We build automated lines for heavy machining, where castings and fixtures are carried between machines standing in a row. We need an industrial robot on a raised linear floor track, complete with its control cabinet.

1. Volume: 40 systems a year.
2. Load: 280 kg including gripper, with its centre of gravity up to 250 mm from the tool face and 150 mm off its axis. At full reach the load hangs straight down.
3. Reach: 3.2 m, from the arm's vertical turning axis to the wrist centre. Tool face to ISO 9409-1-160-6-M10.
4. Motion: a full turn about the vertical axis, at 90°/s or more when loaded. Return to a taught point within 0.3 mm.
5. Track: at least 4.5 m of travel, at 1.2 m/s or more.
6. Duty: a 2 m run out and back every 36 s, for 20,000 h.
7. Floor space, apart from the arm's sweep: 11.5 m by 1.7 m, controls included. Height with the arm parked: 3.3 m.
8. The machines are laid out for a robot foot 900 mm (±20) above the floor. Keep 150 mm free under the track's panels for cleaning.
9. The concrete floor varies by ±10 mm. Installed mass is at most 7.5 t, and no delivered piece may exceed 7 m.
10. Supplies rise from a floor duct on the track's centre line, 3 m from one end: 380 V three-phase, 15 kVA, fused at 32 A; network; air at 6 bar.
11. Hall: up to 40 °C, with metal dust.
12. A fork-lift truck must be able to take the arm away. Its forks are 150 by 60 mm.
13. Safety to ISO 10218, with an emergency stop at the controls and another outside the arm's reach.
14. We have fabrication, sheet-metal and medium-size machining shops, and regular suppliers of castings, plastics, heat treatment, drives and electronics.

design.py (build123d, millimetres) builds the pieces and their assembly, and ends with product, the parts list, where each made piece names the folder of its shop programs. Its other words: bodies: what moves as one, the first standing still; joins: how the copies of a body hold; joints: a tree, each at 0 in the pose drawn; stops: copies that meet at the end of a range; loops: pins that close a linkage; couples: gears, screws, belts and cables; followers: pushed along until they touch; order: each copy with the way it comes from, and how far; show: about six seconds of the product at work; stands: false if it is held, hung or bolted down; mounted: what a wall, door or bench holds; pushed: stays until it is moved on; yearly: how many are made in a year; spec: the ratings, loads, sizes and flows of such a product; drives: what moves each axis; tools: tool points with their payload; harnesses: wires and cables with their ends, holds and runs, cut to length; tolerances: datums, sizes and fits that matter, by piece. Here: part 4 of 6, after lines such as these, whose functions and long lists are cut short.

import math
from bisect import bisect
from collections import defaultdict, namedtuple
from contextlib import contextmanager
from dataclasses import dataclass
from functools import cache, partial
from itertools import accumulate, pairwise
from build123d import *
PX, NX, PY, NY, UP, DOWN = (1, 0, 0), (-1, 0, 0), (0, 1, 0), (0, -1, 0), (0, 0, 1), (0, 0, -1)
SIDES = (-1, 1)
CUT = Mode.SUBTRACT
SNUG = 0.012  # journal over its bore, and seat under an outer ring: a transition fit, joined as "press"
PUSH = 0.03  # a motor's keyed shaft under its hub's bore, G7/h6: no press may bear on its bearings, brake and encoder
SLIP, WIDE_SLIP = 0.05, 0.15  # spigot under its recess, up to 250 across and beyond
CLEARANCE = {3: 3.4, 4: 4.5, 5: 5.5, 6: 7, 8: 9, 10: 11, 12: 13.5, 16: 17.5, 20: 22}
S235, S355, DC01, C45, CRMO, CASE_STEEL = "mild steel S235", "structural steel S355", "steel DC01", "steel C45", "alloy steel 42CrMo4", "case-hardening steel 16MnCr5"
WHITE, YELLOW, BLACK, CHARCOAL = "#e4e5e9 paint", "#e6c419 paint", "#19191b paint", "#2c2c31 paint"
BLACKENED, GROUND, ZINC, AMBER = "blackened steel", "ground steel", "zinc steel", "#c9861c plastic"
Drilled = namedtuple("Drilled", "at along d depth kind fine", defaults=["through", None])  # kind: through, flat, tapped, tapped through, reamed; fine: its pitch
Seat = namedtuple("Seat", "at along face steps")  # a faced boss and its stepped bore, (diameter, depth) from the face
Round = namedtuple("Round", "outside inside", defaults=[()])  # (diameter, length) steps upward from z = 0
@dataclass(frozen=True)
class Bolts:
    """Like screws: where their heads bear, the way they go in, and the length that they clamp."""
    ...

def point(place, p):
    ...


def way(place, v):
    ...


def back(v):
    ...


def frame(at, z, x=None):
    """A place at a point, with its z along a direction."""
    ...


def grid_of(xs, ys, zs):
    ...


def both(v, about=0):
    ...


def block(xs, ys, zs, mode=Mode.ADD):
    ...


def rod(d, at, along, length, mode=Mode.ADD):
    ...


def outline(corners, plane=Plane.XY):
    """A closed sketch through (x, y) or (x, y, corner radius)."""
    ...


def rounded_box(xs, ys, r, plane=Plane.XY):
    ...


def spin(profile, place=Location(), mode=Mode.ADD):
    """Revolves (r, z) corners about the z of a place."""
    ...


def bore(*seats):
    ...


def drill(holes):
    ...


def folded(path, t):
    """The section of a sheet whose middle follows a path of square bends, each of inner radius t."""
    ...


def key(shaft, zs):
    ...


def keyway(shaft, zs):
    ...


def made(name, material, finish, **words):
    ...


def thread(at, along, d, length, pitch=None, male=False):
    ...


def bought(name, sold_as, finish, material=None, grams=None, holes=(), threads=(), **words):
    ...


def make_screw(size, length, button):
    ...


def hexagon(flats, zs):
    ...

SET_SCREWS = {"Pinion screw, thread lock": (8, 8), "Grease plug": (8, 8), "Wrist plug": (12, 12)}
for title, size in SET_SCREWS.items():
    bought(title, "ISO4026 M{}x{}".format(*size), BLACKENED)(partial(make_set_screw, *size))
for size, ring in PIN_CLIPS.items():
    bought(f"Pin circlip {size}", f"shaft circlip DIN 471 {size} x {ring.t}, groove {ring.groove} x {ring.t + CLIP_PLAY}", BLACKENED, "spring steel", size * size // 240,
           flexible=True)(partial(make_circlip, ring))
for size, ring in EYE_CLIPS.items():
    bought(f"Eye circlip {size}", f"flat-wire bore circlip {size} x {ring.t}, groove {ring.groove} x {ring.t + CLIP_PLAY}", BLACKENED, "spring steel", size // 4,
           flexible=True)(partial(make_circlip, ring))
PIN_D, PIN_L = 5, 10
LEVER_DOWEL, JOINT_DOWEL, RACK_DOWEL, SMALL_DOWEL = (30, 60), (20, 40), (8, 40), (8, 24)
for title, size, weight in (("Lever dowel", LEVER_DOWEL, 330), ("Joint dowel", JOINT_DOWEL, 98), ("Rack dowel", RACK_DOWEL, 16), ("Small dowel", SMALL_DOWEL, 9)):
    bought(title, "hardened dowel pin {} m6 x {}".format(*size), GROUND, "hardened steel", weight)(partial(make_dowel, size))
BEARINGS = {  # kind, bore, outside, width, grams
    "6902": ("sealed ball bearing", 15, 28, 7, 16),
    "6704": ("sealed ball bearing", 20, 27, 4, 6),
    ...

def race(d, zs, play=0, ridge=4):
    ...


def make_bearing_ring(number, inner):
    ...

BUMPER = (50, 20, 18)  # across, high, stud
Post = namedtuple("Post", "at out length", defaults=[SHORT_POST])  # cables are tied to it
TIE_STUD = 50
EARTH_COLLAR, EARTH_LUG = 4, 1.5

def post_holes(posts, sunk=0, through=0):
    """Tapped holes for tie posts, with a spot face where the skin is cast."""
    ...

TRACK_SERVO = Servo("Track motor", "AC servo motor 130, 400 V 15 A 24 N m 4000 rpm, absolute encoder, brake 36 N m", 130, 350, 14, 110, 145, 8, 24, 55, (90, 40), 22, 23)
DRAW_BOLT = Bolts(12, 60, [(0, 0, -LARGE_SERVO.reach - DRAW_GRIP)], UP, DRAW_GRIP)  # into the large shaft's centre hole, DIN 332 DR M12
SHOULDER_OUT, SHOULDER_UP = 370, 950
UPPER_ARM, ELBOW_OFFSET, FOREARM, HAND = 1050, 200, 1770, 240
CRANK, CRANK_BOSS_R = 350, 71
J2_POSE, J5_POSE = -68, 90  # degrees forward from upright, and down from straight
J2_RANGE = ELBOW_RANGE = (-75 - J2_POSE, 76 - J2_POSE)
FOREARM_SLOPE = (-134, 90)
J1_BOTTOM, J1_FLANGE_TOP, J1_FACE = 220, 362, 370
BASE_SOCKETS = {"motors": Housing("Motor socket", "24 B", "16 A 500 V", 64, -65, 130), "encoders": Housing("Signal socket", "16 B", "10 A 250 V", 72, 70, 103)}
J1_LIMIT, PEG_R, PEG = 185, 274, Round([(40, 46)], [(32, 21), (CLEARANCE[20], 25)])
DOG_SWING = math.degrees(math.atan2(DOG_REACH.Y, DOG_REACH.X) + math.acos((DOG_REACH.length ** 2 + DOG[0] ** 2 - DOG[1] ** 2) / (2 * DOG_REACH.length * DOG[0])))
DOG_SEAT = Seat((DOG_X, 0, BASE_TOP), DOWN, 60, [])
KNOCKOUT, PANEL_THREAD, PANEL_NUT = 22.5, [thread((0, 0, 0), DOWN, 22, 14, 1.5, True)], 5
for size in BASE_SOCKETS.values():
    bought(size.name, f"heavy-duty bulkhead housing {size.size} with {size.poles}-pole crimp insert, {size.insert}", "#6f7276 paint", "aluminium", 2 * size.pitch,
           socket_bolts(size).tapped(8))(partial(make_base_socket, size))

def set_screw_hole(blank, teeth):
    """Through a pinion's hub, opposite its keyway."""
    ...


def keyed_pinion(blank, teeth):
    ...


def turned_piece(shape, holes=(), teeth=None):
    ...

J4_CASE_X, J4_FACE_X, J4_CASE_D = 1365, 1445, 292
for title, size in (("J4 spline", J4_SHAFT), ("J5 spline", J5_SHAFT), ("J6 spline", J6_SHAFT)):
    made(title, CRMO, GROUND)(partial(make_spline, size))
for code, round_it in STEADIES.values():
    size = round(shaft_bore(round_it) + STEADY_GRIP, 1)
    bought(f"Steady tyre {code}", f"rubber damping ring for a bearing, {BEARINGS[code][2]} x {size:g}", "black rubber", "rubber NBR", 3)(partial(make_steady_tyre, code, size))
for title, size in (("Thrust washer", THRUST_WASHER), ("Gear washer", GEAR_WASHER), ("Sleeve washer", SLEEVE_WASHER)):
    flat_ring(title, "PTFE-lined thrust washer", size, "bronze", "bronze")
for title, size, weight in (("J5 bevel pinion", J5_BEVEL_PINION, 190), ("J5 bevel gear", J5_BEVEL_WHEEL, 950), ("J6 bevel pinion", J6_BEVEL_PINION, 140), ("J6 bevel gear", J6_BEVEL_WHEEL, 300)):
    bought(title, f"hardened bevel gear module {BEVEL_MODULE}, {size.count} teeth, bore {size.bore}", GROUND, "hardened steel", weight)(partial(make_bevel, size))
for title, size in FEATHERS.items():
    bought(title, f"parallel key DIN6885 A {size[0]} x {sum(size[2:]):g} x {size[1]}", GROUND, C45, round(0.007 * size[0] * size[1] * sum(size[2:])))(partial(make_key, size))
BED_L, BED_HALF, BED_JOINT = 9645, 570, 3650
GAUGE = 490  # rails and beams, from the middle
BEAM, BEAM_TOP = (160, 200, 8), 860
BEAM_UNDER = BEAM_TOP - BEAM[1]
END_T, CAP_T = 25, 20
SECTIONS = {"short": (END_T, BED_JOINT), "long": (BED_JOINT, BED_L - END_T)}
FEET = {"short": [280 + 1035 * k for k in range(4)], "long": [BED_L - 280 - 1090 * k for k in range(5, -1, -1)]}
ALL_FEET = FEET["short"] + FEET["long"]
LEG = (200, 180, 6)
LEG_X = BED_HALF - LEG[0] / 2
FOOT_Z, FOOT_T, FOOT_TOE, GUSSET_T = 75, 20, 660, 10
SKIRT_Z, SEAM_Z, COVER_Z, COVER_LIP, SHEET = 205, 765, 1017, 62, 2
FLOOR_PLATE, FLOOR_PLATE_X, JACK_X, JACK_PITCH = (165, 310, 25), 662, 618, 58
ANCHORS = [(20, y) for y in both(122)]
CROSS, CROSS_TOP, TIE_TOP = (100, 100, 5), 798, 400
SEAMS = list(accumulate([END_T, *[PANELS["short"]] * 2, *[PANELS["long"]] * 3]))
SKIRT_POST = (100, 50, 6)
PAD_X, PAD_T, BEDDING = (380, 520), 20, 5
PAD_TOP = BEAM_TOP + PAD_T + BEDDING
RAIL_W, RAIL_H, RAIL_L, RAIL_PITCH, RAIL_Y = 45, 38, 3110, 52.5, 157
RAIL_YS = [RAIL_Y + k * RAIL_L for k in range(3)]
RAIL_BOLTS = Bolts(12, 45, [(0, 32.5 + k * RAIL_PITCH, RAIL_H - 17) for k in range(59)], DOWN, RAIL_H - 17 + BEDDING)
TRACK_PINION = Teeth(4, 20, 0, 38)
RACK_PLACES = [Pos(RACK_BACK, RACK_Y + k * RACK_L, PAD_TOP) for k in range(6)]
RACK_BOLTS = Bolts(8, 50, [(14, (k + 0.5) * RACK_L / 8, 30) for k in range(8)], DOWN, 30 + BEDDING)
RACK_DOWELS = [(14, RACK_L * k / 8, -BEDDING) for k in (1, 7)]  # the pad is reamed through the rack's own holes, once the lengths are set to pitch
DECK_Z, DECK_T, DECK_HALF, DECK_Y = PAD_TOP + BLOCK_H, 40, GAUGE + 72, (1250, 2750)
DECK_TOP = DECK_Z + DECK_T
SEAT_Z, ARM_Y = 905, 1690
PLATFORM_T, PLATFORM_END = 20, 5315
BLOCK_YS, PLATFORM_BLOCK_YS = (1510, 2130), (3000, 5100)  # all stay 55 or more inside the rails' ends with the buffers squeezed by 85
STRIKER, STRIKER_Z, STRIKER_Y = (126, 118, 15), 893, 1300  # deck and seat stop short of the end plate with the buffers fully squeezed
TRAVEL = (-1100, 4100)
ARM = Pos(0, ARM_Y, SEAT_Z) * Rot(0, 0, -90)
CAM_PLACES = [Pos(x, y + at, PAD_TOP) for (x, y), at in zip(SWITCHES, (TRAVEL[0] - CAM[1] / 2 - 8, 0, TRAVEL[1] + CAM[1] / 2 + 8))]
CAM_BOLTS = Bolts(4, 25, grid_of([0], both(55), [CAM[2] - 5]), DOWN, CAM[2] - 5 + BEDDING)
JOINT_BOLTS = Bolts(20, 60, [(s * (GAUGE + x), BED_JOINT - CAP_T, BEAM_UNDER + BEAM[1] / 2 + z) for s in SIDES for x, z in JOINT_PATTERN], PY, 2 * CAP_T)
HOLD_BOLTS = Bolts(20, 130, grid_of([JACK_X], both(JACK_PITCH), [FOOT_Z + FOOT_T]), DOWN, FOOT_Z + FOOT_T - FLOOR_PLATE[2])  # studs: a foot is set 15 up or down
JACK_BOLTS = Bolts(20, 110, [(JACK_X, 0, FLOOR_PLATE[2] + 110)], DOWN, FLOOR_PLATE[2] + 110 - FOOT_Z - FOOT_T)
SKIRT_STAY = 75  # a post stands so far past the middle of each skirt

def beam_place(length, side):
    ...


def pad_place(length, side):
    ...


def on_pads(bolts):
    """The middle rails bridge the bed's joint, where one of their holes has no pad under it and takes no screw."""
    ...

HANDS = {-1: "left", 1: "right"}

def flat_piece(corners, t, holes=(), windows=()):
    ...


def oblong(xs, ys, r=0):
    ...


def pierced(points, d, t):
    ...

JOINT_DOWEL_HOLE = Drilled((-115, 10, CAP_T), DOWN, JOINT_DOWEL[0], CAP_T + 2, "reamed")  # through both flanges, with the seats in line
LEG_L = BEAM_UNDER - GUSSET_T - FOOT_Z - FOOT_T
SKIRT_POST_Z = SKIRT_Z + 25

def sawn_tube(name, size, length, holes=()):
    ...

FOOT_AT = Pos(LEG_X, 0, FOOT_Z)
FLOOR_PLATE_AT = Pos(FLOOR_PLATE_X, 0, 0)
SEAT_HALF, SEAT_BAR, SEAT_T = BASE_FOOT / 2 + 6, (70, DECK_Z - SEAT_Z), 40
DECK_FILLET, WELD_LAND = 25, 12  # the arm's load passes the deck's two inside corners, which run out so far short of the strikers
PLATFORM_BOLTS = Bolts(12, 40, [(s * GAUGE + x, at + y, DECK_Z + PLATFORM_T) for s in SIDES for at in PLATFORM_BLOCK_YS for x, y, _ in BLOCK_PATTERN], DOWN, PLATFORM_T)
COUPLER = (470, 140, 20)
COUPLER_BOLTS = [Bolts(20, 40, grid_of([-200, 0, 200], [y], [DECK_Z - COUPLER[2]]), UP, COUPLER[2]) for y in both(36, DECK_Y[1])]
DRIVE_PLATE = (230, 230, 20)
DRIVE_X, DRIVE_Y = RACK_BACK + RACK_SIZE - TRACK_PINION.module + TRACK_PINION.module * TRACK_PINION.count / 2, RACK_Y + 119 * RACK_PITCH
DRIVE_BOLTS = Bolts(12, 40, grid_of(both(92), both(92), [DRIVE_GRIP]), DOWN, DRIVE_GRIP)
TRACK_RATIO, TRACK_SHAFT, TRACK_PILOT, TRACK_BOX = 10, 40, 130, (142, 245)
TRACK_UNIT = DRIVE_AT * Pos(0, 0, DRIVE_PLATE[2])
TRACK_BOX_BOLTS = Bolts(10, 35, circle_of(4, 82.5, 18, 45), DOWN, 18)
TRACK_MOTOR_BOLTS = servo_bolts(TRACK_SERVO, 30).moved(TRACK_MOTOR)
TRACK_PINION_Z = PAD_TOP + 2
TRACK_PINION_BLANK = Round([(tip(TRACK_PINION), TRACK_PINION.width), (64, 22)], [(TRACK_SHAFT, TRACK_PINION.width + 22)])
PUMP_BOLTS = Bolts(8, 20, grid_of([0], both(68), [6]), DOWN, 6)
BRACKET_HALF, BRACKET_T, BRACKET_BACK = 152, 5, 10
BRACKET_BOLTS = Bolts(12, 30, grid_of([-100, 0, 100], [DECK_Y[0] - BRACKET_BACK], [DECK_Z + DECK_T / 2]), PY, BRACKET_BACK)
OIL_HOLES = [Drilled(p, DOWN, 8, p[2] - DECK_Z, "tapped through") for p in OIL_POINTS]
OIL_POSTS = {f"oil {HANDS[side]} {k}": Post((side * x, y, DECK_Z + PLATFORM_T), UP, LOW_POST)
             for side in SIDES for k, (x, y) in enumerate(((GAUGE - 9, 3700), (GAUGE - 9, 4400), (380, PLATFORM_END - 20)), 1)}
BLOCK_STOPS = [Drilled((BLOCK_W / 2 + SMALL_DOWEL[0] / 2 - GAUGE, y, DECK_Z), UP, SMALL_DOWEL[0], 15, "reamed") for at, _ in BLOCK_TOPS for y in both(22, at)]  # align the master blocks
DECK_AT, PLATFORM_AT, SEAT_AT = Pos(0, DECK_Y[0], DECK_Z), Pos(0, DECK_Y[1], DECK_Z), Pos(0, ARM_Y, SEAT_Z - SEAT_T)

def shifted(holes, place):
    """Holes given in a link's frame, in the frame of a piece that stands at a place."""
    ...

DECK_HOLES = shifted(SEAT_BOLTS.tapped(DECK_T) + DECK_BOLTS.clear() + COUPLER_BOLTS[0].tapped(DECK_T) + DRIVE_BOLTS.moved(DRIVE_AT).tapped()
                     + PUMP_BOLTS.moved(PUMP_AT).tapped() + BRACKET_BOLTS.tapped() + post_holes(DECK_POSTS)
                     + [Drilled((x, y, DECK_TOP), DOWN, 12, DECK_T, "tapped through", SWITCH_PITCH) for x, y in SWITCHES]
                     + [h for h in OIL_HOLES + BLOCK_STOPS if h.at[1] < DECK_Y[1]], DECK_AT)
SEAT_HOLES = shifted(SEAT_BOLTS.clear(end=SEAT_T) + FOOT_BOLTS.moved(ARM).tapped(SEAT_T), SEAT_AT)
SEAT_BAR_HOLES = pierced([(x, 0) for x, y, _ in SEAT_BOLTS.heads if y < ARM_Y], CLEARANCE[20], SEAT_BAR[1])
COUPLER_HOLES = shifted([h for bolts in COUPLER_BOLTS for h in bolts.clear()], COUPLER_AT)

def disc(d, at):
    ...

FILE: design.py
@made("Carriage deck", S355, WHITE)
def make_carriage_deck():
    windows = [rounded_box(both(SEAT_HALF), both(SEAT_HALF, ARM_Y - DECK_Y[0]), 40), disc(TRACK_PILOT + 12, (DRIVE_X, DRIVE_Y - DECK_Y[0]))]
    step, notch = GAUGE - STRIKER[0] / 2 - WELD_LAND - DECK_FILLET, STRIKER_Y - DECK_Y[0]
    right = [(step, 0, 5), (step, notch, DECK_FILLET), (DECK_HALF, notch, 5), (DECK_HALF, DECK_Y[1] - DECK_Y[0] - 1, 10)]
    return flat_piece(right + [(-x, y, r) for x, y, r in right[::-1]], DECK_T, DECK_HOLES, windows)


@made("Arm seat", S355, WHITE)
def make_arm_seat():
    return flat_piece(oblong(both(SEAT_HALF), both(SEAT_HALF + SEAT_BAR[0]), 10), SEAT_T, SEAT_HOLES, [disc(380, (0, 0))])


@made("Seat bar", S355, WHITE)
def make_seat_bar():
    return flat_piece(oblong(both(SEAT_HALF), both(SEAT_BAR[0] / 2)), SEAT_BAR[1], SEAT_BAR_HOLES)


@made("Coupler", S355, WHITE)
def make_coupler():
    return flat_piece(oblong(both(COUPLER[0] / 2), both(COUPLER[1] / 2), 12), COUPLER[2], COUPLER_HOLES)


DRIVE_SEAT = Seat((0, 0, DRIVE_PLATE[2]), DOWN, 0, [(TRACK_PILOT, DRIVE_PLATE[2] + 0.5)])
DRIVE_PLATE_HOLES = TRACK_BOX_BOLTS.moved(Pos(0, 0, DRIVE_PLATE[2])).tapped(DRIVE_PLATE[2])


@made("Drive plate", S355, BLACK)
def make_drive_plate():  # its slots set the pinion's backlash
    with BuildPart() as plate:
        with BuildSketch():
            RectangleRounded(*DRIVE_PLATE[:2], 12)
            with Locations([p[:2] for p in DRIVE_BOLTS.heads]):
                SlotOverall(20, 14.5, mode=CUT)
        extrude(amount=DRIVE_PLATE[2])
        bore(DRIVE_SEAT)
        drill(DRIVE_PLATE_HOLES)
    return plate.part


TRACK_GEARBOX = f"planetary gearbox 142, {TRACK_RATIO}:1, 500 N m, under 3 arcmin"
TRACK_SLEEVE = (150, TRACK_BOX[1] - 8)  # the ends of the input sleeve, which runs in a bearing of its own
TRACK_BOX_HOLES = TRACK_MOTOR_BOLTS.moved(TRACK_UNIT.inverse()).tapped()

@bought("Track gearbox case", TRACK_GEARBOX, "#3a3b3f paint", "steel", 13000, TRACK_BOX_HOLES)
def make_track_gearbox_case():
    side, high = TRACK_BOX
    with BuildPart() as case:
        extrude(rounded_box(both(side / 2), both(side / 2), 10), TRACK_BOX_BOLTS.grip)
        rod(side - 4, (0, 0, 0), UP, high - 90)
        extrude(rounded_box(both(side / 2 - 4), both(side / 2 - 4), 12, Plane.XY.offset(high)), -100)
        rod(TRACK_PILOT - SLIP, (0, 0, 0), DOWN, 30)
        rod(TRACK_SERVO.pilot, (0, 0, high), DOWN, 5, CUT)
        for zs in ((-30, high), TRACK_SLEEVE):
            spin([(0, zs[0]), *race(TRACK_SHAFT + SNUG, zs, SLIP), (0, zs[1])], mode=CUT)
        drill(TRACK_BOX_HOLES + TRACK_BOX_BOLTS.clear())
    return case.part


@bought("Track gearbox output", TRACK_GEARBOX, GROUND, "steel", 3500)
def make_track_gearbox_output():
    end = TRACK_PINION_Z - DECK_TOP - DRIVE_PLATE[2]
    with BuildPart() as shaft:
        spin([(0, end), ((TRACK_SHAFT + SNUG) / 2, end, 1), *race(TRACK_SHAFT + SNUG, (-30, TRACK_BOX[1]))[1:-1], ((TRACK_SHAFT + SNUG) / 2, 149.9), (0, 149.9)])
        key(TRACK_SHAFT, (end + 3, end + 55))
    return shaft.part


@bought("Track gearbox input", TRACK_GEARBOX, GROUND, "steel", 700)
def make_track_gearbox_input():
    low, top = TRACK_SLEEVE
    with BuildPart() as sleeve:
        spin([(0, low), *race(TRACK_SHAFT, TRACK_SLEEVE), (0, top)])
        rod(TRACK_SERVO.shaft, (0, 0, top), DOWN, 50, CUT)
        keyway(TRACK_SERVO.shaft, (top - 50, top))
    return sleeve.part


@made("Track pinion", CASE_STEEL, GROUND)
def make_track_pinion():
    return keyed_pinion(TRACK_PINION_BLANK, TRACK_PINION)


PUMP = "electric single-line oil pump 24 V 20 W with two outlets and 2 l tank"
PUMP_HIGH = 190


@bought("Oil pump", PUMP, "#2b2c30 paint", "aluminium", 2600)
def make_oil_pump():
    with BuildPart() as pump:
        extrude(rounded_box(both(40), both(80), 10), PUMP_BOLTS.grip)
        extrude(rounded_box(both(40), both(50), 10), 70)
        extrude(rounded_box(both(54), both(56), 18, Plane.XY.offset(70)), PUMP_HIGH - 70)
        drill(PUMP_BOLTS.clear())
    return pump.part


@bought("Oil tank", PUMP, AMBER, "PC", 1900)
def make_oil_tank():
    with BuildPart() as tank:
        extrude(rounded_box(both(56), both(62), 22, Plane.XY.offset(PUMP_HIGH)), 165)
        fillet(tank.edges().group_by(Axis.Z)[-1], 8)
        rod(44, (0, 0, PUMP_HIGH + 165), UP, 12)
    return tank.part


VALVE_PORT, PORT_SOCKET = (16, 13), (4, 9)  # from its axis, and over its seat; across, deep


@bought("Metering valve", "piston metering valve M8, 0.1 ml, with two push-in ports 4, thread sealed", "brass", "brass", 30, threads=[thread((0, 0, 0), DOWN, 8, 10, male=True)])
def make_metering_valve():
    with BuildPart() as valve:
        rod(8, (0, 0, 0), DOWN, 10)
        hexagon(13, (0, VALVE_PORT[1] + 8))
        rod(9, (0, -VALVE_PORT[0], VALVE_PORT[1]), PY, 2 * VALVE_PORT[0])
        rod(2.5, (0, -VALVE_PORT[0], VALVE_PORT[1]), PY, 2 * VALVE_PORT[0], CUT)
        rod(2, (0, 0, VALVE_PORT[1]), DOWN, VALVE_PORT[1] + 10, CUT)
        for side in SIDES:
            rod(PORT_SOCKET[0], (0, side * VALVE_PORT[0], VALVE_PORT[1]), (0, -side, 0), PORT_SOCKET[1], CUT)
    return valve.part


@bought("Port plug", "blanking plug for push-in port 4, 40 bar", "brass", "brass", 3)
def make_port_plug():  # shuts an end of the oil line
    return turned_piece(Round([(PORT_SOCKET[0], PORT_SOCKET[1] + 3), (7, 8)]))


@bought("Oil nozzle", "drip nozzle M8", "brass", "brass", 10, threads=[thread((0, 0, 0), UP, 8, 10, male=True)])
def make_oil_nozzle():
    with BuildPart() as nozzle:
        rod(8, (0, 0, 0), UP, 10)
        rod(5, (0, 0, 0), DOWN, 17)
        hexagon(11, (-5, 0))
        Hole(1)
    return nozzle.part


# ---------------------------------------------------------------- energy chain

CHAIN_PITCH, CHAIN_LINKS, CHAIN_BEND, CHAIN_HALF, CHAIN_HIGH, CHAIN_SIDE = 100, 38, 170, 132, 58, 15
CHAIN_BAR, COMB_TOOTH, COMB_PITCH, COMB_Z = (44, 7), (10, 92), 40, 16  # the comb of an end link takes the cable ties
CHAIN_LIFT = 0.5  # the end links' pads
CHAIN_MOVING_Y, CHAIN_FIXED_Y = 1050, 2640  # the end pins
CHAIN_MID_Z = CROSS_TOP + SHEET + CHAIN_LIFT + CHAIN_HIGH / 2 + CHAIN_BEND
CHAIN_HEAD = Pos(0, CHAIN_MOVING_Y + CHAIN_PITCH, CHAIN_MID_Z + CHAIN_BEND)
CHAIN_TAIL = Pos(0, CHAIN_FIXED_Y, CHAIN_MID_Z - CHAIN_BEND) * Rot(180, 0, 0)
# Its links stop against each other when straight. So the upper run carries itself (2.9 m at the far end, with 0.9 kg/m in it),
# as does the loop where it passes out through the end plate's notch
CHAIN = f"self-supporting energy chain 234 x 44, pitch {CHAIN_PITCH}, R{CHAIN_BEND}"
CHAIN_SWING = (-0.2, 36)


def chain_bolts(t, length):
    return Bolts(6, length, grid_of(both(95), [-CHAIN_PITCH / 2], [CHAIN_HIGH / 2 + CHAIN_LIFT + t]), DOWN, t, True)


CHAIN_END_HOLES = chain_bolts(0, 0).tapped(12)


@bought("Chain link", CHAIN, "#151517 plastic", "PA6-GF30", 420)
def make_chain_link():
    """Eyes at the origin, pins one pitch toward -y; neighbours lap by half the side plate."""
    r, inner, lap = CHAIN_HIGH / 2, CHAIN_HALF - CHAIN_SIDE, CHAIN_SIDE / 2 + 0.1
    with BuildPart() as link:
        block((inner, CHAIN_HALF), (-CHAIN_PITCH, 0), both(r - 2))
        for y in (0, -CHAIN_PITCH):
            rod(CHAIN_HIGH, (inner, y, 0), PX, CHAIN_SIDE)
        rod(CHAIN_HIGH + 1, (CHAIN_HALF, -CHAIN_PITCH, 0), NX, lap, CUT)
        rod(16, (CHAIN_HALF, -CHAIN_PITCH, 0), NX, CHAIN_SIDE)
        rod(CHAIN_HIGH + 1, (inner, 0, 0), PX, lap, CUT)
        rod(16.2, (inner, 0, 0), PX, CHAIN_SIDE, CUT)
        for side in SIDES:
            block((0, inner + 1), both(CHAIN_BAR[0] / 2 - 3, -CHAIN_PITCH / 2), (side * r, side * (r - CHAIN_BAR[1])))
            block((0, inner - 1), both(CHAIN_BAR[0] / 2 + 8, -CHAIN_PITCH / 2), (side * r, side * (r - CHAIN_BAR[1])))
        mirror(about=Plane.YZ)
    return link.part


@bought("Chain end", CHAIN, "#151517 plastic", "PA6-GF30", 450, CHAIN_END_HOLES)
def make_chain_end():
    with BuildPart() as end:
        add(make_chain_link())
        for hole in CHAIN_END_HOLES:
            rod(24, hole.at, DOWN, hole.depth)
        for k in (-1, 0, 1):
            block(both(COMB_TOOTH[0] / 2, k * COMB_PITCH), both(COMB_TOOTH[1] / 2, -CHAIN_PITCH / 2), (COMB_Z, COMB_Z + CHAIN_BAR[1]))
        drill(CHAIN_END_HOLES)
    return end.part


def chain_pins(travel, loop_y):
    """The pins (y, z from the loop's centre), a pitch apart along upper run, loop and lower run."""
    upper = CHAIN_MOVING_Y + travel - loop_y

    def at(s):
        a = min(max((s - upper) / CHAIN_BEND, 0), math.pi)
        return loop_y - CHAIN_BEND * math.sin(a) + abs(s - upper - a * CHAIN_BEND), CHAIN_BEND * math.cos(a)

    pins, s = [at(0)], 0
    for _ in range(CHAIN_LINKS):
        for _ in range(6):
            s += CHAIN_PITCH - math.dist(at(s), pins[-1])
        pins.append(at(s))
    return pins


@cache
def chain_lay(travel):
    """The pins, and the bend at each, with the carriage at a place on its travel."""
    loop_y = (CHAIN_MOVING_Y + travel + CHAIN_FIXED_Y + math.pi * CHAIN_BEND - CHAIN_LINKS * CHAIN_PITCH) / 2
    for _ in range(5):
        loop_y += (CHAIN_FIXED_Y - chain_pins(travel, loop_y)[-1][0]) / 2
    pins = chain_pins(travel, loop_y)
    headings = [math.degrees(math.atan2(abs(a[1] - b[1]), a[0] - b[0])) for a, b in pairwise(pins)]
    return pins, [b - a for a, b in pairwise([0, *headings])]


TROUGH_END, TROUGH_L, TROUGH_HALF, TROUGH_HIGH = 2730, 1365, 150, 62
TROUGH_AT = frame((0, TROUGH_END, CROSS_TOP), NY)
TROUGH_FOLD = [(-TROUGH_HALF, TROUGH_HIGH), (-TROUGH_HALF, SHEET / 2), (TROUGH_HALF, SHEET / 2), (TROUGH_HALF, TROUGH_HIGH)]
CHAIN_TAIL_BOLTS = chain_bolts(SHEET, 12).moved(CHAIN_TAIL)
CHAIN_HEAD_BOLTS = chain_bolts(BRACKET_T, 12).moved(CHAIN_HEAD)


@made("Chain trough", DC01, "#c9ccd3 paint")
def make_chain_trough():
    with BuildPart() as trough:
        extrude(folded(TROUGH_FOLD, SHEET), TROUGH_L)
        drill(shifted(CHAIN_TAIL_BOLTS.clear(), TROUGH_AT))
    return trough.part


# The hood that carries the chain's moving end: its z runs toward the near end from the deck's edge, its y up from the deck's underside
BRACKET_AT = frame((0, DECK_Y[0], DECK_Z), NY)
BRACKET_TOP = CHAIN_MID_Z + CHAIN_BEND + CHAIN_HIGH / 2 + CHAIN_LIFT - DECK_Z
BRACKET_FOLD = [(s * (BRACKET_HALF + BRACKET_T / 2), y) for s, y in ((-1, 0), (-1, BRACKET_TOP + BRACKET_T / 2), (1, BRACKET_TOP + BRACKET_T / 2), (1, 0))]
BRACKET_SIDE = [(0, 0), (DECK_T + 5, 0), (BRACKET_TOP - 30, 65), (BRACKET_TOP + 20, 65), (BRACKET_TOP + 20, 180), (BRACKET_TOP - 30, 180), (0, 150)]  # (y, z)


@made("Chain bracket", S235, "#d3d6dd paint")
def make_chain_bracket():
    with BuildPart() as hood:
        extrude(folded(BRACKET_FOLD, BRACKET_T), 200)
        extrude(outline(BRACKET_SIDE, Plane.YZ), 2 * BRACKET_HALF, both=True, mode=Mode.INTERSECT)
        drill(shifted(CHAIN_HEAD_BOLTS.clear(), BRACKET_AT))
    return hood.part


@made("Bracket back", S235, "#d3d6dd paint")
def make_bracket_back():
    return flat_piece(oblong(both(BRACKET_HALF), (0, DECK_T + 5)), BRACKET_BACK, shifted(BRACKET_BOLTS.clear(), BRACKET_AT))


# ---------------------------------------------------------------- cabinet

CABINET_HALF, CABINET_Y, CABINET_Z, CLAD = 420, (2830, 5280), (DECK_Z + PLATFORM_T, 2520), 20
FRAME_TUBE = (40, 40, 3)
FRAME_X, FRAME_Y = CABINET_HALF - CLAD - FRAME_TUBE[0] / 2, (CABINET_Y[0] + CLAD, CABINET_Y[1] - CLAD)
RIVET_NUT = Round([(9, 13.9), (9.9, 0.6)], [(6, 6.5), (7.2, 8)])
FRAME_TOP = CABINET_Z[1] - SHEET - RIVET_NUT.outside[1][1]
FRAME_Z = (CABINET_Z[0] + FRAME_TUBE[1] / 2, FRAME_TOP - FRAME_TUBE[1] / 2)
DOOR_PITCH, DOOR_GAP, DOORS_Y, TRANSOM_Z, PLINTH_Z = 494, 4, 3284, 2095, 1105
POST_YS = (FRAME_Y[0] + 20, DOORS_Y, DOORS_Y + 2 * DOOR_PITCH, FRAME_Y[1] - 20)
MULLIONS = [(-FRAME_X, DOORS_Y + DOOR_PITCH), (-FRAME_X, DOORS_Y + 3 * DOOR_PITCH), (0, POST_YS[0])]  # the doors shut against them
COOLER_BAR_YS = (3180, 3700)  # the roof settles on them under the cooler
DOOR_Z = COVER_Z + 8  # the side doors swing out over the rail covers
CLAD_Z = (CABINET_Z[0] + 18, CABINET_Z[1] - SHEET - 2)
FRAME_BOLTS = Bolts(10, 20, grid_of(both(FRAME_X), both(1100, sum(FRAME_Y) / 2) + (sum(FRAME_Y) / 2,), [CABINET_Z[0] + FRAME_TUBE[2]]), DOWN, FRAME_TUBE[2])
SILL_BOLTS = FRAME_BOLTS.only(lambda x, y, z: x > 0)  # their heads pass the tube's upper wall, and clamp the lower
SILL_HOLES = [Drilled(p, DOWN, 18, FRAME_TUBE[2]) for p in SILL_BOLTS.at(FRAME_TUBE[2] - FRAME_TUBE[1])] + SILL_BOLTS.clear()
sawn_tube("Cabinet sill", FRAME_TUBE, FRAME_Y[1] - FRAME_Y[0], shifted(SILL_HOLES, frame((FRAME_X, FRAME_Y[0], FRAME_Z[0]), PY)))
ROOF_BOLTS = Bolts(6, 16, grid_of(both(FRAME_X), [sum(FRAME_Y) / 2 + 550 * k for k in (-2, 0, 1, 2)], [CABINET_Z[1]]), DOWN, SHEET, True)
RIVET_HOLES = [Drilled((x, y, FRAME_TOP), DOWN, RIVET_NUT.outside[0][0], FRAME_TUBE[2]) for x, y, _ in ROOF_BOLTS.heads]
sawn_tube("Cabinet head", FRAME_TUBE, FRAME_Y[1] - FRAME_Y[0], shifted([h for h in RIVET_HOLES if h.at[0] > 0], frame((FRAME_X, FRAME_Y[0], FRAME_Z[1]), PY)))
sawn_tube("Cabinet post", FRAME_TUBE, FRAME_Z[1] - FRAME_Z[0] - FRAME_TUBE[1])
sawn_tube("Cabinet crossbar", FRAME_TUBE, 2 * FRAME_X - FRAME_TUBE[0])

# Doors and walls are pans that stand on z = 0: x across from their middle, y outward from the frame
Pan = namedtuple("Pan", "width zs windows holes tongue", defaults=[(), (), 0])  # windows: (xs, zs); holes: (x, z, d); heights from the floor; a door has a tongue
PANE, PANE_LAP, PANE_T, WINDOW_CORNER = (335, 497), 15, 4, 10
HINGE_SET = 8  # the pin, from a door's edge and from its face
WALL_INSET = 5  # a welded wall stands on the flats of its posts
SCREEN, SCREEN_AT, BUTTON_Z, BUTTON_XS = (230, 160, 22), (30, 1630), 1502, (-50, 30, 110)
SCREEN_PATTERN = grid_of(both(95), both(60), [0])
PANS = {
    **{f"Side door {HANDS[side]}": Pan(DOOR_PITCH - DOOR_GAP, (DOOR_Z, CLAD_Z[1]), [(both(PANE[0] / 2), both(PANE[1] / 2, z)) for z in both(357, sum(CLAD_Z) / 2)],
                                       [(side * 205, sum(CLAD_Z) / 2, KNOCKOUT)], 38) for side in SIDES},
    "Side plinth": Pan(4 * DOOR_PITCH - 2 * WALL_INSET, (CLAD_Z[0], DOOR_Z - DOOR_GAP)),
    "Control panel": Pan(DOORS_Y - FRAME_Y[0] - 2 * WALL_INSET, (CLAD_Z[0], TRANSOM_Z - 2), (),
                         [(x, BUTTON_Z, KNOCKOUT) for x in BUTTON_XS] + [(*SCREEN_AT, 40)] + [(SCREEN_AT[0] + x, SCREEN_AT[1] + z, CLEARANCE[6]) for x, z, _ in SCREEN_PATTERN]),
    "Side hatch": Pan(DOORS_Y - FRAME_Y[0] - DOOR_GAP, (TRANSOM_Z + 2, CLAD_Z[1]), (), [(130, 2300, KNOCKOUT)], 85),
    "Front hatch": Pan(2 * (CABINET_HALF - CLAD), (TRANSOM_Z + 2, CLAD_Z[1]), (), [(295, 2295, KNOCKOUT)], 85),
    "Front door": Pan(CABINET_HALF - CLAD - DOOR_GAP / 2, (PLINTH_Z + 2, TRANSOM_Z - 2), (), [(130, (PLINTH_Z + TRANSOM_Z) / 2, KNOCKOUT)], 85),
    "Front panel": Pan(CABINET_HALF - CLAD - WALL_INSET - DOOR_GAP / 2, (PLINTH_Z + 2, TRANSOM_Z - 2)),
    "Cable plinth": Pan(2 * (CABINET_HALF - CLAD - WALL_INSET), (CLAD_Z[0], PLINTH_Z - 2), [(both(330), (1010, 1085))]),
    "Side wall": Pan(FRAME_Y[1] - FRAME_Y[0] - 2 * WALL_INSET, CLAD_Z),
    "Rear wall": Pan(2 * (CABINET_HALF - CLAD - WALL_INSET), CLAD_Z),
}


def lock_side(pan):
    return math.copysign(1, pan.holes[0][0]) if pan.tongue else 0


def pan_fold(name):
    """A door's edge is cut short on the hinge's side, to clear the post as it swings."""
    pan = PANS[name]
    x, y = pan.width / 2 - SHEET / 2, CLAD - SHEET / 2
    return [(-x, HINGE_SET * (lock_side(pan) > 0)), (-x, y), (x, y), (x, HINGE_SET * (lock_side(pan) < 0))]


def make_pan(name):
    pan = PANS[name]
    z0 = pan.zs[0]
    with BuildPart() as sheet:
        extrude(folded(pan_fold(name), SHEET), pan.zs[1] - z0)
        for xs, zs in pan.windows:
            extrude(rounded_box(xs, (zs[0] - z0, zs[1] - z0), WINDOW_CORNER, Plane.XZ), -CLAD, mode=CUT)
        drill([Drilled((x, CLAD, z - z0), NY, d, SHEET) for x, z, d in pan.holes])
    return sheet.part


for title in PANS:
    made(title, DC01, WHITE)(partial(make_pan, title))


@made("Window", "acrylic", "#77737a plastic")
def make_window():
    return flat_piece(oblong(both(PANE[0] / 2 + PANE_LAP), both(PANE[1] / 2 + PANE_LAP), 10), PANE_T)


# The hinge's pin lies on z; x runs toward the door's middle, y outward
HINGE, KNUCKLE, HINGE_PIN, HINGE_L, DOOR_SWING = "weld-on concealed cabinet hinge 60", 10, 6, 60, 102


@bought("Hinge frame leaf", HINGE, ZINC, "steel", 65)
def make_hinge_frame_leaf():
    floor, middle = HINGE_SET - CLAD, both(HINGE_L / 5)
    with BuildPart() as leaf:
        block((-4, 15), (floor, floor + 2.5), both(HINGE_L / 2))
        block((10, 15), (floor, 0), middle)
        block((0, 15), (-KNUCKLE / 2, 2), middle)
        rod(KNUCKLE, (0, 0, middle[0]), UP, 2 * middle[1])
        Hole((HINGE_PIN + 0.1) / 2)
    return leaf.part


@bought("Hinge door leaf", HINGE, ZINC, "steel", 45)
def make_hinge_door_leaf():
    low = HINGE_L / 5 + 0.1
    with BuildPart() as leaf:
        rod(HINGE_PIN, (0, 0, 0), UP, HINGE_L / 2)
        rod(KNUCKLE, (0, 0, low), UP, HINGE_L / 2 - low)
        block((0, 24), (3, HINGE_SET - SHEET), (low, HINGE_L / 2))
        mirror(about=Plane.XY)
    return leaf.part


@bought("Rivet nut", "rivet nut M6 with reduced head, as set in a 9 hole", ZINC, "steel", 3.4, threads=[thread((0, 0, 0), UP, *RIVET_NUT.inside[0])])
def make_rivet_nut():  # the collar that it folds behind the wall is left off
    (body, long), (head, high) = RIVET_NUT.outside
    with BuildPart() as nut:
        rod(body, (0, 0, 0), UP, long)
        rod(head, (0, 0, long), UP, high)
        Hole(RIVET_NUT.inside[0][0] / 2)
        rod(RIVET_NUT.inside[1][0], (0, 0, long + high), DOWN, RIVET_NUT.inside[1][1], CUT)
    return nut.part


@bought("Cable grommet", "edge grommet strip for 2 mm sheet, EPDM", "black rubber", "rubber EPDM", 65)
def make_cable_grommet():
    (xs, zs), = PANS["Cable plinth"].windows
    rim = lambda grown: rounded_box(both(xs[1] + grown), both((zs[1] - zs[0]) / 2 + grown), WINDOW_CORNER + grown)
    with BuildPart() as grommet:
        extrude(rim(6), SHEET / 2 + 1.5, both=True)
        extrude(rim(7), SHEET / 2, both=True, mode=CUT)
        extrude(rim(0), SHEET / 2, both=True)
        extrude(rim(-2), 2 * SHEET, both=True, mode=CUT)
    return grommet.part


@bought("Panel nut", "panel nut M22 x 1.5", ZINC, "steel", 9, threads=[thread((0, 0, 0), UP, 22, PANEL_NUT, 1.5)])
def make_panel_nut():
    with BuildPart() as nut:
        hexagon(27, (0, PANEL_NUT))
        Hole(11)
    return nut.part


LOCK, LOCK_SPINDLE, LOCK_SQUARE, TONGUE_T = "quarter-turn cabinet lock M22 with wing handle, spring detent and ramped tongue", 12, 8, 4
TONGUE_Z = -CLAD - FRAME_TUBE[0] - 0.5  # behind the post


@bought("Door lock", LOCK, "#8d8f94 paint", "zinc", 190, threads=PANEL_THREAD)
def make_door_lock():
    with BuildPart() as lock:
        extrude(rounded_box(both(16), both(50), 10), 6)
        rod(22, (0, 0, 0), DOWN, 14)
        rod(19, (0, 0, 0), DOWN, -TONGUE_Z)
        Hole((LOCK_SPINDLE + 0.1) / 2)
    return lock.part


@bought("Lock handle", LOCK, "#8d8f94 paint", "zinc", 120)
def make_lock_handle():
    with BuildPart() as handle:
        extrude(rounded_box(both(9), both(42), 7, Plane.XY.offset(6)), 8)
        rod(LOCK_SPINDLE, (0, 0, 6), DOWN, 6 - TONGUE_Z)
        block(both(LOCK_SQUARE / 2), both(LOCK_SQUARE / 2), (TONGUE_Z, TONGUE_Z - TONGUE_T))
    return handle.part


def make_lock_tongue(length):  # its ramp, and the lock's own screw on the square, are left off
    with BuildPart() as tongue:
        with BuildSketch(Plane.XY.offset(TONGUE_Z)):
            add(rounded_box((-10, length), both(10), 6))
            Rectangle(LOCK_SQUARE, LOCK_SQUARE, mode=CUT)
        extrude(amount=-TONGUE_T)
    return tongue.part


for reach in sorted({pan.tongue for pan in PANS.values()} - {0}):
    bought(f"Lock tongue {reach}", LOCK, ZINC, "steel", 0.6 * reach + 4)(partial(make_lock_tongue, reach))


def make_button(head):
    with BuildPart() as button:
        spin([(0, -45), (9, -45), (9, -14), (11, -14), (11, 0), (15, 0), (15, 7), (head / 2, 7), (head / 2, 0.6 * head, 4), (0, 0.6 * head)])
    return button.part


bought("Emergency stop", "emergency stop button 40, two NC contacts, 24 V", "#c01822 plastic", "PA6", 60, threads=PANEL_THREAD)(partial(make_button, 40))
bought("Push button", "push button 22, one NO contact, 24 V", "#3a2a2c plastic", "PA6", 35, threads=PANEL_THREAD)(partial(make_button, 24))
SCREEN_BOLTS = Bolts(6, 12, [(x, y, -SHEET) for x, y, _ in SCREEN_PATTERN], UP, SHEET, True)


@bought("Touch screen", "operator panel 7 inch, 24 V over Ethernet", "#55585e plastic", "ABS", 700, SCREEN_BOLTS.tapped())
def make_touch_screen():
    with BuildPart() as screen:
        extrude(rounded_box(both(SCREEN[0] / 2), both(SCREEN[1] / 2), 8), SCREEN[2])
        block(both(SCREEN[0] / 2 - 22), both(SCREEN[1] / 2 - 20), (SCREEN[2] - 2, SCREEN[2]), CUT)
        rod(30, (0, 0, 0), DOWN, 12)
        drill(SCREEN_BOLTS.tapped())
    return screen.part


COOLER, COOLER_AT = (370, 550, 390), Pos(230, 3440, CABINET_Z[1])
COOLER_BOLTS = Bolts(6, 12, grid_of(both(110), both(230), [-SHEET]), UP, SHEET, True)
EYES = [(x, y) for x in both(FRAME_X - 55) for y in POST_YS[::3]]
ROOF_AT = Pos(0, CABINET_Y[0], CABINET_Z[1] - SHEET)


@made("Cabinet roof", DC01, WHITE)
def make_cabinet_roof():
    x, y, _ = point(ROOF_AT.inverse() * COOLER_AT, (0, 0, 0))
    return flat_piece(oblong(both(CABINET_HALF), (0, CABINET_Y[1] - CABINET_Y[0]), 4), SHEET, shifted(COOLER_BOLTS.moved(COOLER_AT).clear() + ROOF_BOLTS.clear(), ROOF_AT),
                      [rounded_box(both(90, x), both(190, y), 15), *(rounded_box(both(40, x), both(13, y - CABINET_Y[0]), 5) for x, y in EYES)])


@bought("Roof cooler", "roof-mounted cabinet cooler 400 V 900 W", "#f0f0f3 paint", "steel", 34000, COOLER_BOLTS.tapped())
def make_roof_cooler():
    with BuildPart() as cooler:
        extrude(rounded_box(both(COOLER[0] / 2), both(COOLER[1] / 2), 12), COOLER[2])
        fillet(cooler.edges().group_by(Axis.Z)[-1], 8)
        with Locations([(x, 0, 60 + 16 * k) for x in both(COOLER[0] / 2) for k in range(7)]):
            Box(12, 130, 8, mode=CUT)
        drill(COOLER_BOLTS.tapped())
    return cooler.part


@made("Lifting eye", S235, WHITE)
def make_lifting_eye():
    return flat_piece([(-32, 0), (32, 0), (26, 58, 22), (-26, 58, 22)], GUSSET_T, pierced([(0, 32)], 26, GUSSET_T))


CONTROLLER, CONTROLLER_AT = (600, 470, 500), Pos(0, 3560, CABINET_Z[0])
CONTROLLER_BOLTS = Bolts(10, 25, grid_of(both(CONTROLLER[0] / 2 + 22), both(190), [6]), DOWN, 6)
CONTROLLER_SOCKETS = {  # plug, the mouth and its way out
    **{name: (plug, (x, -CONTROLLER[1] / 2 - 10, 75), NY) for name, plug, x in (
        ("pump", "M12 4", -240), ("track power", "M23 6", -185), ("track encoder", "M12 8", -140), ("network", "RJ45", 160), ("mains", "M40 4", 215), ("switches", "M12 5", 275),
        *((name, f"heavy-duty {socket.poles}", -socket.x) for name, socket in BASE_SOCKETS.items()))},
    "safety": ("M23 17", (170, -CONTROLLER[1] / 2 - 10, 130), NY),
    **{name: (plug, (x, -190, CONTROLLER[2] + 10), UP) for name, plug, x in (("buttons", "M12 8", -270), ("screen", "RJ45", -220), ("cooler", "M17 4", 260))}}
SOCKET_SIZES = {"M12": 18, "M17": 24, "M23": 30, "M40": 46, "RJ45": 26}


@bought("Controller", "robot controller with main switch, 32 A circuit breaker, seven servo amplifiers and safety unit, 380 V 15 kVA", "#4a484e paint", "steel", 120000)
def make_controller():  # worked on through the side doors, and lifted out through the roof
    with BuildPart() as controller:
        extrude(rounded_box(both(CONTROLLER[0] / 2), both(CONTROLLER[1] / 2), 10), CONTROLLER[2])
        extrude(rounded_box(both(CONTROLLER[0] / 2 + 44), both(CONTROLLER[1] / 2 - 15), 10), CONTROLLER_BOLTS.grip)
        for name, (plug, mouth, out) in CONTROLLER_SOCKETS.items():
            if across := SOCKET_SIZES.get(plug.split()[0]):
                rod(across, mouth, back(out), 11)
            else:
                extrude(rounded_box(both(BASE_SOCKETS[name].pitch / 2 - 5), both(21), 4, Plane(frame(mouth, out))), -11)
        with Locations([(x, 0, 260 + 24 * k) for x in both(CONTROLLER[0] / 2) for k in range(8)]):
            Box(10, 300, 10, mode=CUT)
        drill(CONTROLLER_BOLTS.clear())
    return controller.part


BOARD, STANDOFF = (100, 70, 1.6), 20
BOARD_AT = Pos(305, 3120, CABINET_Z[0] + STANDOFF) * Rot(0, 0, 90)
BOARD_BOLTS = Bolts(3, 8, grid_of(both(45), both(30), [BOARD[2]]), DOWN, BOARD[2])


@made("Junction board", "FR4", "green plastic")
def make_junction_board():  # gathers the three track switches
    return flat_piece(oblong(both(BOARD[0] / 2), both(BOARD[1] / 2)), BOARD[2], pierced([p[:2] for p in BOARD_BOLTS.heads], 3.2, BOARD[2]))


STANDOFF_HOLES = [Drilled((0, 0, STANDOFF), DOWN, 3, 9, "tapped")]


@bought("Standoff", f"hexagon standoff M3 x {STANDOFF}, male and female", "brass", "brass", 4, STANDOFF_HOLES, [thread((0, 0, 0), DOWN, 3, 6, male=True)])
def make_standoff():
    with BuildPart() as standoff:
        hexagon(5.5, (0, STANDOFF))
        rod(3, (0, 0, 0), DOWN, 6)
        drill(STANDOFF_HOLES)
    return standoff.part


STANDOFFS = BOARD_BOLTS.moved(BOARD_AT).at(BOARD[2] + STANDOFF)
PLATFORM_HOLES = shifted(PLATFORM_BOLTS.clear() + COUPLER_BOLTS[1].tapped(PLATFORM_T) + FRAME_BOLTS.tapped(PLATFORM_T) + CONTROLLER_BOLTS.moved(CONTROLLER_AT).tapped(PLATFORM_T)
                         + [Drilled(p, DOWN, 3, 8, "tapped") for p in STANDOFFS] + post_holes(OIL_POSTS, through=PLATFORM_T)
                         + [h for h in OIL_HOLES + BLOCK_STOPS if h.at[1] > DECK_Y[1]], PLATFORM_AT)


@made("Cabinet platform", S355, WHITE)
def make_cabinet_platform():
    return flat_piece(oblong(both(DECK_HALF), (1, PLATFORM_END - DECK_Y[1]), 10), PLATFORM_T, PLATFORM_HOLES)


# ================================================================ LINKS AND JOINTS

PLACES, BODIES, JOINS, JOINTS, COUPLES, ORDER = defaultdict(list), defaultdict(list), [], [], [], []
BENCHES, LOOPS, STOPS, POSTS, MOTORS = [ORDER], [], [], {}, {}


@dataclass
class Link:
    """What moves as one, and the frame in which its pieces are placed."""
    name: str
    place: Location

    def hinge(self, joint, name, at, axis, place=Location(), **words):
        JOINTS.append({"name": joint, "type": "hinge", "on": self.name, "moves": name, "at": self.at(at), "axis": self.way(axis), **words})
        return Link(name, self.place * place)

    def spindle(self, name, place):
        """A shaft that turns freely about the z of a place."""
        return self.hinge(name, name, point(place, (0, 0, 0)), way(place, UP))

    def at(self, p):
        return point(self.place, p)

    def way(self, v):
        return way(self.place, v)

    def has(self, piece, *places):
        first = len(PLACES[piece])
        PLACES[piece] += [self.place * place for place in places or [Location()]]
        names = [f"{piece}-{k + 1}" for k in range(first, len(PLACES[piece]))]
        BODIES[self.name] += names
        return names

    def fit(self, names, source, travel):
        BENCHES[-1].append({"put": names, "from": self.way(source), "travel": travel})
        return names

    def put(self, piece, places, source, travel):
        return self.fit(self.has(piece, *(places if isinstance(places, list) else [places])), source, travel)

    def screw(self, *sets, sunk=2):
        for bolts in sets:
            kind, standard = ("Button screw {}", "ISO7380") if bolts.button else ("Cap screw {}, thread lock", "ISO4762")
            size = f"M{bolts.size}x{bolts.length}"
            bought(kind.format(size), f"{standard} {size}", BLACKENED)(partial(make_screw, bolts.size, bolts.length, bolts.button))
            self.put(kind.format(size), [frame(p, back(bolts.along)) for p in bolts.heads], back(bolts.along), bolts.length + sunk)

    def screw_round(self, bolts, centre=(0, 0, 0)):
        """Screws round a body, each of which is first brought in from the side."""
        for head in bolts.heads:
            self.screw(bolts.only(lambda *p: p == head))
            self.then(Vector(bolts.along).cross(Vector(head) - Vector(centre)).cross(Vector(bolts.along)).normalized() * 20)

    def then(self, move):
        """The last step comes in round a corner: this is its second move, counted outward."""
        step = BENCHES[-1][-1]
        step["path"] = [tuple(Vector(step.pop("from")) * step.pop("travel")), self.way(move)]

    def grease(self, ports, place=Location()):
        """A gear room's nipple, and the plug that comes out while it is filled."""
        for piece, port in zip(("Grease nipple", "Grease plug"), ports):
            self.put(piece, place * frame(port.at, back(port.along)), way(place, back(port.along)), 20)

    def earth(self, place, on):
        join("weld", self.put("Earth stud", place, way(place, UP), 20), on)
        self.put("Earth nut", place * Pos(0, 0, EARTH_COLLAR + EARTH_LUG), way(place, UP), 20)

    def bumpers(self, seats):
        return [name for at, out, _ in seats for name in self.put("Stop bumper", frame(at, out), out, BUMPER[2] + 2)]

    def posts(self, posts):
        for name, post in posts.items():
            POSTS[name] = self, post, *self.put(f"Tie post {post.length}", frame(post.at, post.out), post.out, 20)

    def bearing(self, number, shaft, place, source, travel, seat, journal, held="press"):
        """A bearing whose outer ring is pressed into a seat of this link, and whose inner ring is held on a journal of the shaft."""
        kind, small, large, width, grams = BEARINGS[number]
        rings = []
        for link, ring, share, mate, how in ((self, "outer", 0.6, seat, "press"), (shaft, "inner", 0.4, journal, held)):
            name = f"Bearing {number} {ring} ring"
            bought(name, f"{kind} {number}, {small} x {large} x {width}", GROUND, "bearing steel", share * grams)(partial(make_bearing_ring, number, ring == "inner"))
            rings += join(how, link.has(name, link.place.inverse() * self.place * place), mate)
        self.fit(rings, source, travel)

    def key(self, place, key, shaft):
        name, seat = key
        join("press", self.put(name, place * seat, way(place, PX), 20), shaft)

    def pins(self, place, hub, z, into):
        """Two opposed drive pins, flush with the hub of the piece at a place."""
        for side in SIDES:
            join("press", self.put("Drive pin", place * frame((side * (hub / 2 - 0.3), 0, z), (-side, 0, 0)), way(place, (side, 0, 0)), PIN_L + 1), into)

    @contextmanager
    def aside(self, name, source, travel):
        BENCHES.append([])
        yield
        steps = BENCHES.pop()
        BENCHES[-1].append({"group": name, "steps": steps})
        self.fit([f"@{name}"], source, travel)


def join(how, these, *others):
    listed = lambda names: [names] if isinstance(names, str) else names
    JOINS.extend([a, b, how] for a in listed(these) for other in others for b in listed(other))
    return these


def couple(follower, driver, ratio, between, **words):
    COUPLES.append({"follows": follower.name, "drive": driver, "ratio": ratio, "between": between, **words})


def stops(joint, ends, these, other):
    STOPS.extend({"joint": joint, "at": at, "between": [this, other]} for at, this in zip(ends, these))


def close_loop(one, other, at, axis):
    LOOPS.append({"between": [one.name, other.name], "at": one.at(at), "axis": one.way(axis)})


SITE = Rot(0, 0, 90)  # the bed lies along x, with its near end toward +x
bed, carriage = Link("bed", SITE), Link("carriage", SITE)
JOINTS.append({"name": "track", "type": "slide", "on": "bed", "moves": "carriage", "at": bed.at((GAUGE, BLOCK_YS[0], PAD_TOP + RAIL_H)), "axis": bed.way(PY), "range": TRAVEL})
base = Link("carriage", SITE * ARM)
SHOULDER = (SHOULDER_OUT, 0, SHOULDER_UP)

# Stops end the ranges of J1 to J3. The safety unit halts each axis just short of them, and keeps the arm off the cabinet and the bed
turret = base.hinge("J1", "turret", (0, 0, J1_FACE), UP, range=both(J1_LIMIT))
dog = base.hinge("stop dog", "stop dog", DOG_SEAT.at, UP, range=both(DOG_SWING))
UPRIGHT_ARM = {"J2": -J2_POSE, "J3": -J2_POSE}  # with the forearm level
upper_arm = turret.hinge("J2", "upper arm", SHOULDER, PY, Pos(SHOULDER) * Rot(0, J2_POSE, 0), range=J2_RANGE, after={"J3": -J2_POSE})
# The J3 motor turns the crank, and so slopes the forearm through 224 degrees. At any one J2 the link allows 151 of them:
# J3 is given as that angle, at the elbow, and reaches all 224 together with J2
crank = turret.hinge("crank", "crank", SHOULDER, NY, Pos(SHOULDER), range=FOREARM_SLOPE)
forearm = upper_arm.hinge("J3", "forearm", (0, 0, UPPER_ARM), NY, Pos(0, 0, UPPER_ARM) * Rot(0, -J2_POSE, 0) * Pos(0, 0, ELBOW_OFFSET), range=ELBOW_RANGE)
rear_link = crank.hinge("crank pin", "link", (-CRANK, 0, 0), PY, Pos(-CRANK, 0, 0) * Rot(0, J2_POSE, 0), range=ELBOW_RANGE)
wrist = forearm.hinge("J4", "wrist body", (J4_FACE_X, 0, 0), PX, Pos(FOREARM, 0, 0), range=both(360))
housing = wrist.hinge("J5", "wrist housing", (0, 0, 0), PY, Rot(0, J5_POSE, 0), range=both(125, -J5_POSE))
flange = housing.hinge("J6", "flange", (HAND, 0, 0), PX, range=both(360))

# ================================================================ ASSEMBLY, IN ITS ORDER


def handed(side, y):
    """The right side's place at a station along the bed, or that place turned to the left side."""
    return Pos(0, y, 0) * Rot(0, 0, 90 - 90 * side)


BED_EARTH = frame((0, FEET["short"][-1] - CROSS[0] / 2, TIE_TOP - CROSS[1] / 2), NY)


def weld_section(length):
    """MAG fillet welds throughout."""
    y0, y1 = SECTIONS[length]
    beams, legs = {}, {}
    for side in SIDES:
        out = (side, 0, 0)
        beam = beams[side] = bed.put(f"Beam {length} {HANDS[side]}", beam_place(length, side), out, 200)
        if side < 0:
            cross = bed.put("Cross member", [frame((BEAM[0] / 2 - GAUGE, y, CROSS_TOP - CROSS[1] / 2), PX) for y in FEET[length]], PX, 100)
        join("weld", cross, beam)
        join("weld", bed.put(f"Pad {length} {HANDS[side]}", pad_place(length, side), UP, 50), beam)
        for y, into in ((y0, 1), (y1, -1)):
            place = frame((side * GAUGE, y + into * CAP_T / 2 + side * CAP_T / 2, BEAM_UNDER + BEAM[1] / 2), (0, -side, 0), out)
            join("weld", bed.put("Joint flange" if y == BED_JOINT else "Beam cap", place, (0, -into, 0), 50), beam)
        for y in (y for y in SEAMS[1:-1] + [sum(bay) / 2 + SKIRT_STAY for bay in pairwise(SEAMS)] if y0 < y < y1):
            cap = join("weld", bed.put("Post cap", Pos(side * GAUGE, y, BEAM_UNDER - GUSSET_T), DOWN, 50), beam)
            join("weld", bed.put("Skirt post", frame((side * (BED_HALF - SKIRT_POST[1] / 2), y, SKIRT_POST_Z), UP, (0, -side, 0)), DOWN, 50), cap)
        for y in FEET[length]:
            at = handed(side, y) * FOOT_AT
            cap = join("weld", bed.put("Leg cap", at * Pos(0, 0, FOOT_T + LEG_L), DOWN, 50), beam)
            leg = legs[side, y] = join("weld", bed.put("End leg" if y in (ALL_FEET[0], ALL_FEET[-1]) else "Bed leg", at * Pos(0, 0, FOOT_T), DOWN, 50), cap)
            sole = join("weld", bed.put("Sole plate", at, DOWN, 50), leg)
            join("weld", bed.put("Gusset", [at * frame((0, v, FOOT_T), NY) for v in (-LEG[1] / 2, LEG[1] / 2 + GUSSET_T)], out, 300), sole, leg)
    for y in FEET[length]:
        tie = join("weld", bed.put("Leg tie", frame((LEG[0] / 2 - LEG_X, y, TIE_TOP - CROSS[1] / 2), PX), PY, 200), legs[-1, y], legs[1, y])
        if y == FEET["short"][-1]:
            bed.earth(BED_EARTH, tie)
    for k in range(2 * (y0 < TROUGH_END)):
        under = [member for member, y in zip(cross, FEET[length]) if (TROUGH_END - y) // TROUGH_L == k]
        join("weld", bed.put("Chain trough", TROUGH_AT * Pos(0, 0, k * TROUGH_L), UP, 200), under, ["Chain trough-1"] * k)
    for member, y in zip(cross, FEET[length]):
        if y > TROUGH_END:
            stud = Post((0, y, CROSS_TOP - CROSS[1]), DOWN, TIE_STUD)
            POSTS[f"bed {y}"] = bed, stud, *join("weld", bed.put("Tie stud", frame(stud.at, DOWN), DOWN, 20), member)


def build_bed():
    stations = [handed(side, y) for y in ALL_FEET for side in SIDES]
    with bed.aside("short section", UP, 300):
        weld_section("short")
    with bed.aside("long section", PY, 300):
        weld_section("long")
    for k, side in enumerate(SIDES, 1):
        x, z, _ = JOINT_DOWEL_HOLE.at
        place = frame((side * (GAUGE + x), BED_JOINT - CAP_T, BEAM_UNDER + BEAM[1] / 2 + z), PY)
        join("press", bed.put("Joint dowel", place, NY, 50), f"Joint flange-{k}", f"Joint flange-{k + 2}")
    bed.screw(JOINT_BOLTS)
    bed.put("Lock nut", [frame(p, PY) for p in JOINT_BOLTS.at(JOINT_BOLTS.grip)], PY, 30)
    bed.put("Lock nut", [at * Pos(JACK_X, 0, FOOT_Z + FOOT_T) for at in stations], UP, 30)
    bed.put("Levelling screw", [at * Pos(JACK_BOLTS.heads[0]) for at in stations], UP, JACK_BOLTS.length)
    for side in SIDES:
        bed.put("Floor plate", [handed(side, y) * FLOOR_PLATE_AT for y in ALL_FEET], (side, 0, 0), 200)
    studs = [p for at in stations for p in HOLD_BOLTS.moved(at).heads]
    bed.put("Foot stud", [Pos(x, y, 1) for x, y, _ in studs], UP, HOLD_BOLTS.length)
    bed.put("Lock nut", [Pos(p) for p in studs], UP, 50)
    anchors = [at * FLOOR_PLATE_AT * Pos(x, y, 0) for at in stations for x, y in ANCHORS]
    bed.put("Anchor stud", anchors, UP, 60)
    bed.put("Lock nut", [at * Pos(0, 0, FLOOR_PLATE[2]) for at in anchors], UP, 40)
    for length in SECTIONS:
        for side, hand in HANDS.items():
            ORDER.append({"put": join("glue", bed.has(f"Bedding {length} {hand}", pad_place(length, side)), f"Pad {length} {hand}-1"), "in_place": "poured"})
    for piece, bolts, places in (("Rack", RACK_BOLTS, RACK_PLACES), ("Switch cam", CAM_BOLTS, CAM_PLACES),
                                 ("Rail", RAIL_BOLTS, [Pos(side * GAUGE, y, PAD_TOP) for side in SIDES for y in RAIL_YS])):
        for place in places:
            bed.put(piece, place, UP, 100)
            bed.screw(on_pads(bolts.moved(place)))
    for k, place in enumerate(RACK_PLACES, 1):
        join("press", bed.put("Rack dowel", [place * Pos(p) * Pos(0, 0, 2 - PAD_T) for p in RACK_DOWELS], UP, 70), f"Rack-{k}")


def fit_pinion(link, shaft, source, travel, piece, place, blank, teeth, over=-PUSH):
    """Slid onto its key, and held by a set screw. over: the shaft over the bore; a tight pinion is warmed, and a push fit is filled with anaerobic retaining compound."""
    join("press" if over > 0 else "glue", link.put(piece, place, source, travel), shaft)
    name, hole = "Pinion screw, thread lock", set_screw_hole(blank, teeth)
    link.put(name, place * frame(hole.at, NX) * Pos(0, 0, SET_SCREWS[name][1] + over / 2 - hole.depth), way(place, NX), hole.depth + 2)


def fit_motor(link, rotor, servo, place, turned, bolts, pinion=None, gear=None):
    """A motor, which first gets its pinion (piece, place, blank, teeth), or its reducer's input gear."""
    name = f"{rotor.name} unit"
    with link.aside(name, way(place, UP), servo.reach + 60):
        shaft = rotor.has(f"{servo.name} rotor", place * Rot(0, 0, turned))
        link.fit([*link.has(f"{servo.name} stator", place), *shaft, *link.has(f"{servo.name} encoder", place)], UP, 0)
        if pinion:
            fit_pinion(rotor, shaft, way(place, DOWN), servo.reach + 10, *pinion)
        if gear:
            rotor.fit(gear, way(place, DOWN), servo.reach + 10)
            rotor.screw(DRAW_BOLT.moved(place))
    link.screw(*(bolts.only(lambda *p: p == head) for head in bolts.heads))
    MOTORS[rotor.name.split()[0]] = link, servo, place, len(PLACES[f"{servo.name} stator"])


def weld_strikers(plate, y, out):
    join("weld", carriage.put("Buffer striker", [frame((side * GAUGE, y, STRIKER_Z), NY) for side in SIDES], out, 30), plate)


def fit_block_stops(holes, plate):
    join("press", carriage.put("Small dowel", [Pos(h.at) * Pos(0, 0, -SMALL_DOWEL[1] / 2) for h in holes], DOWN, 30), plate)
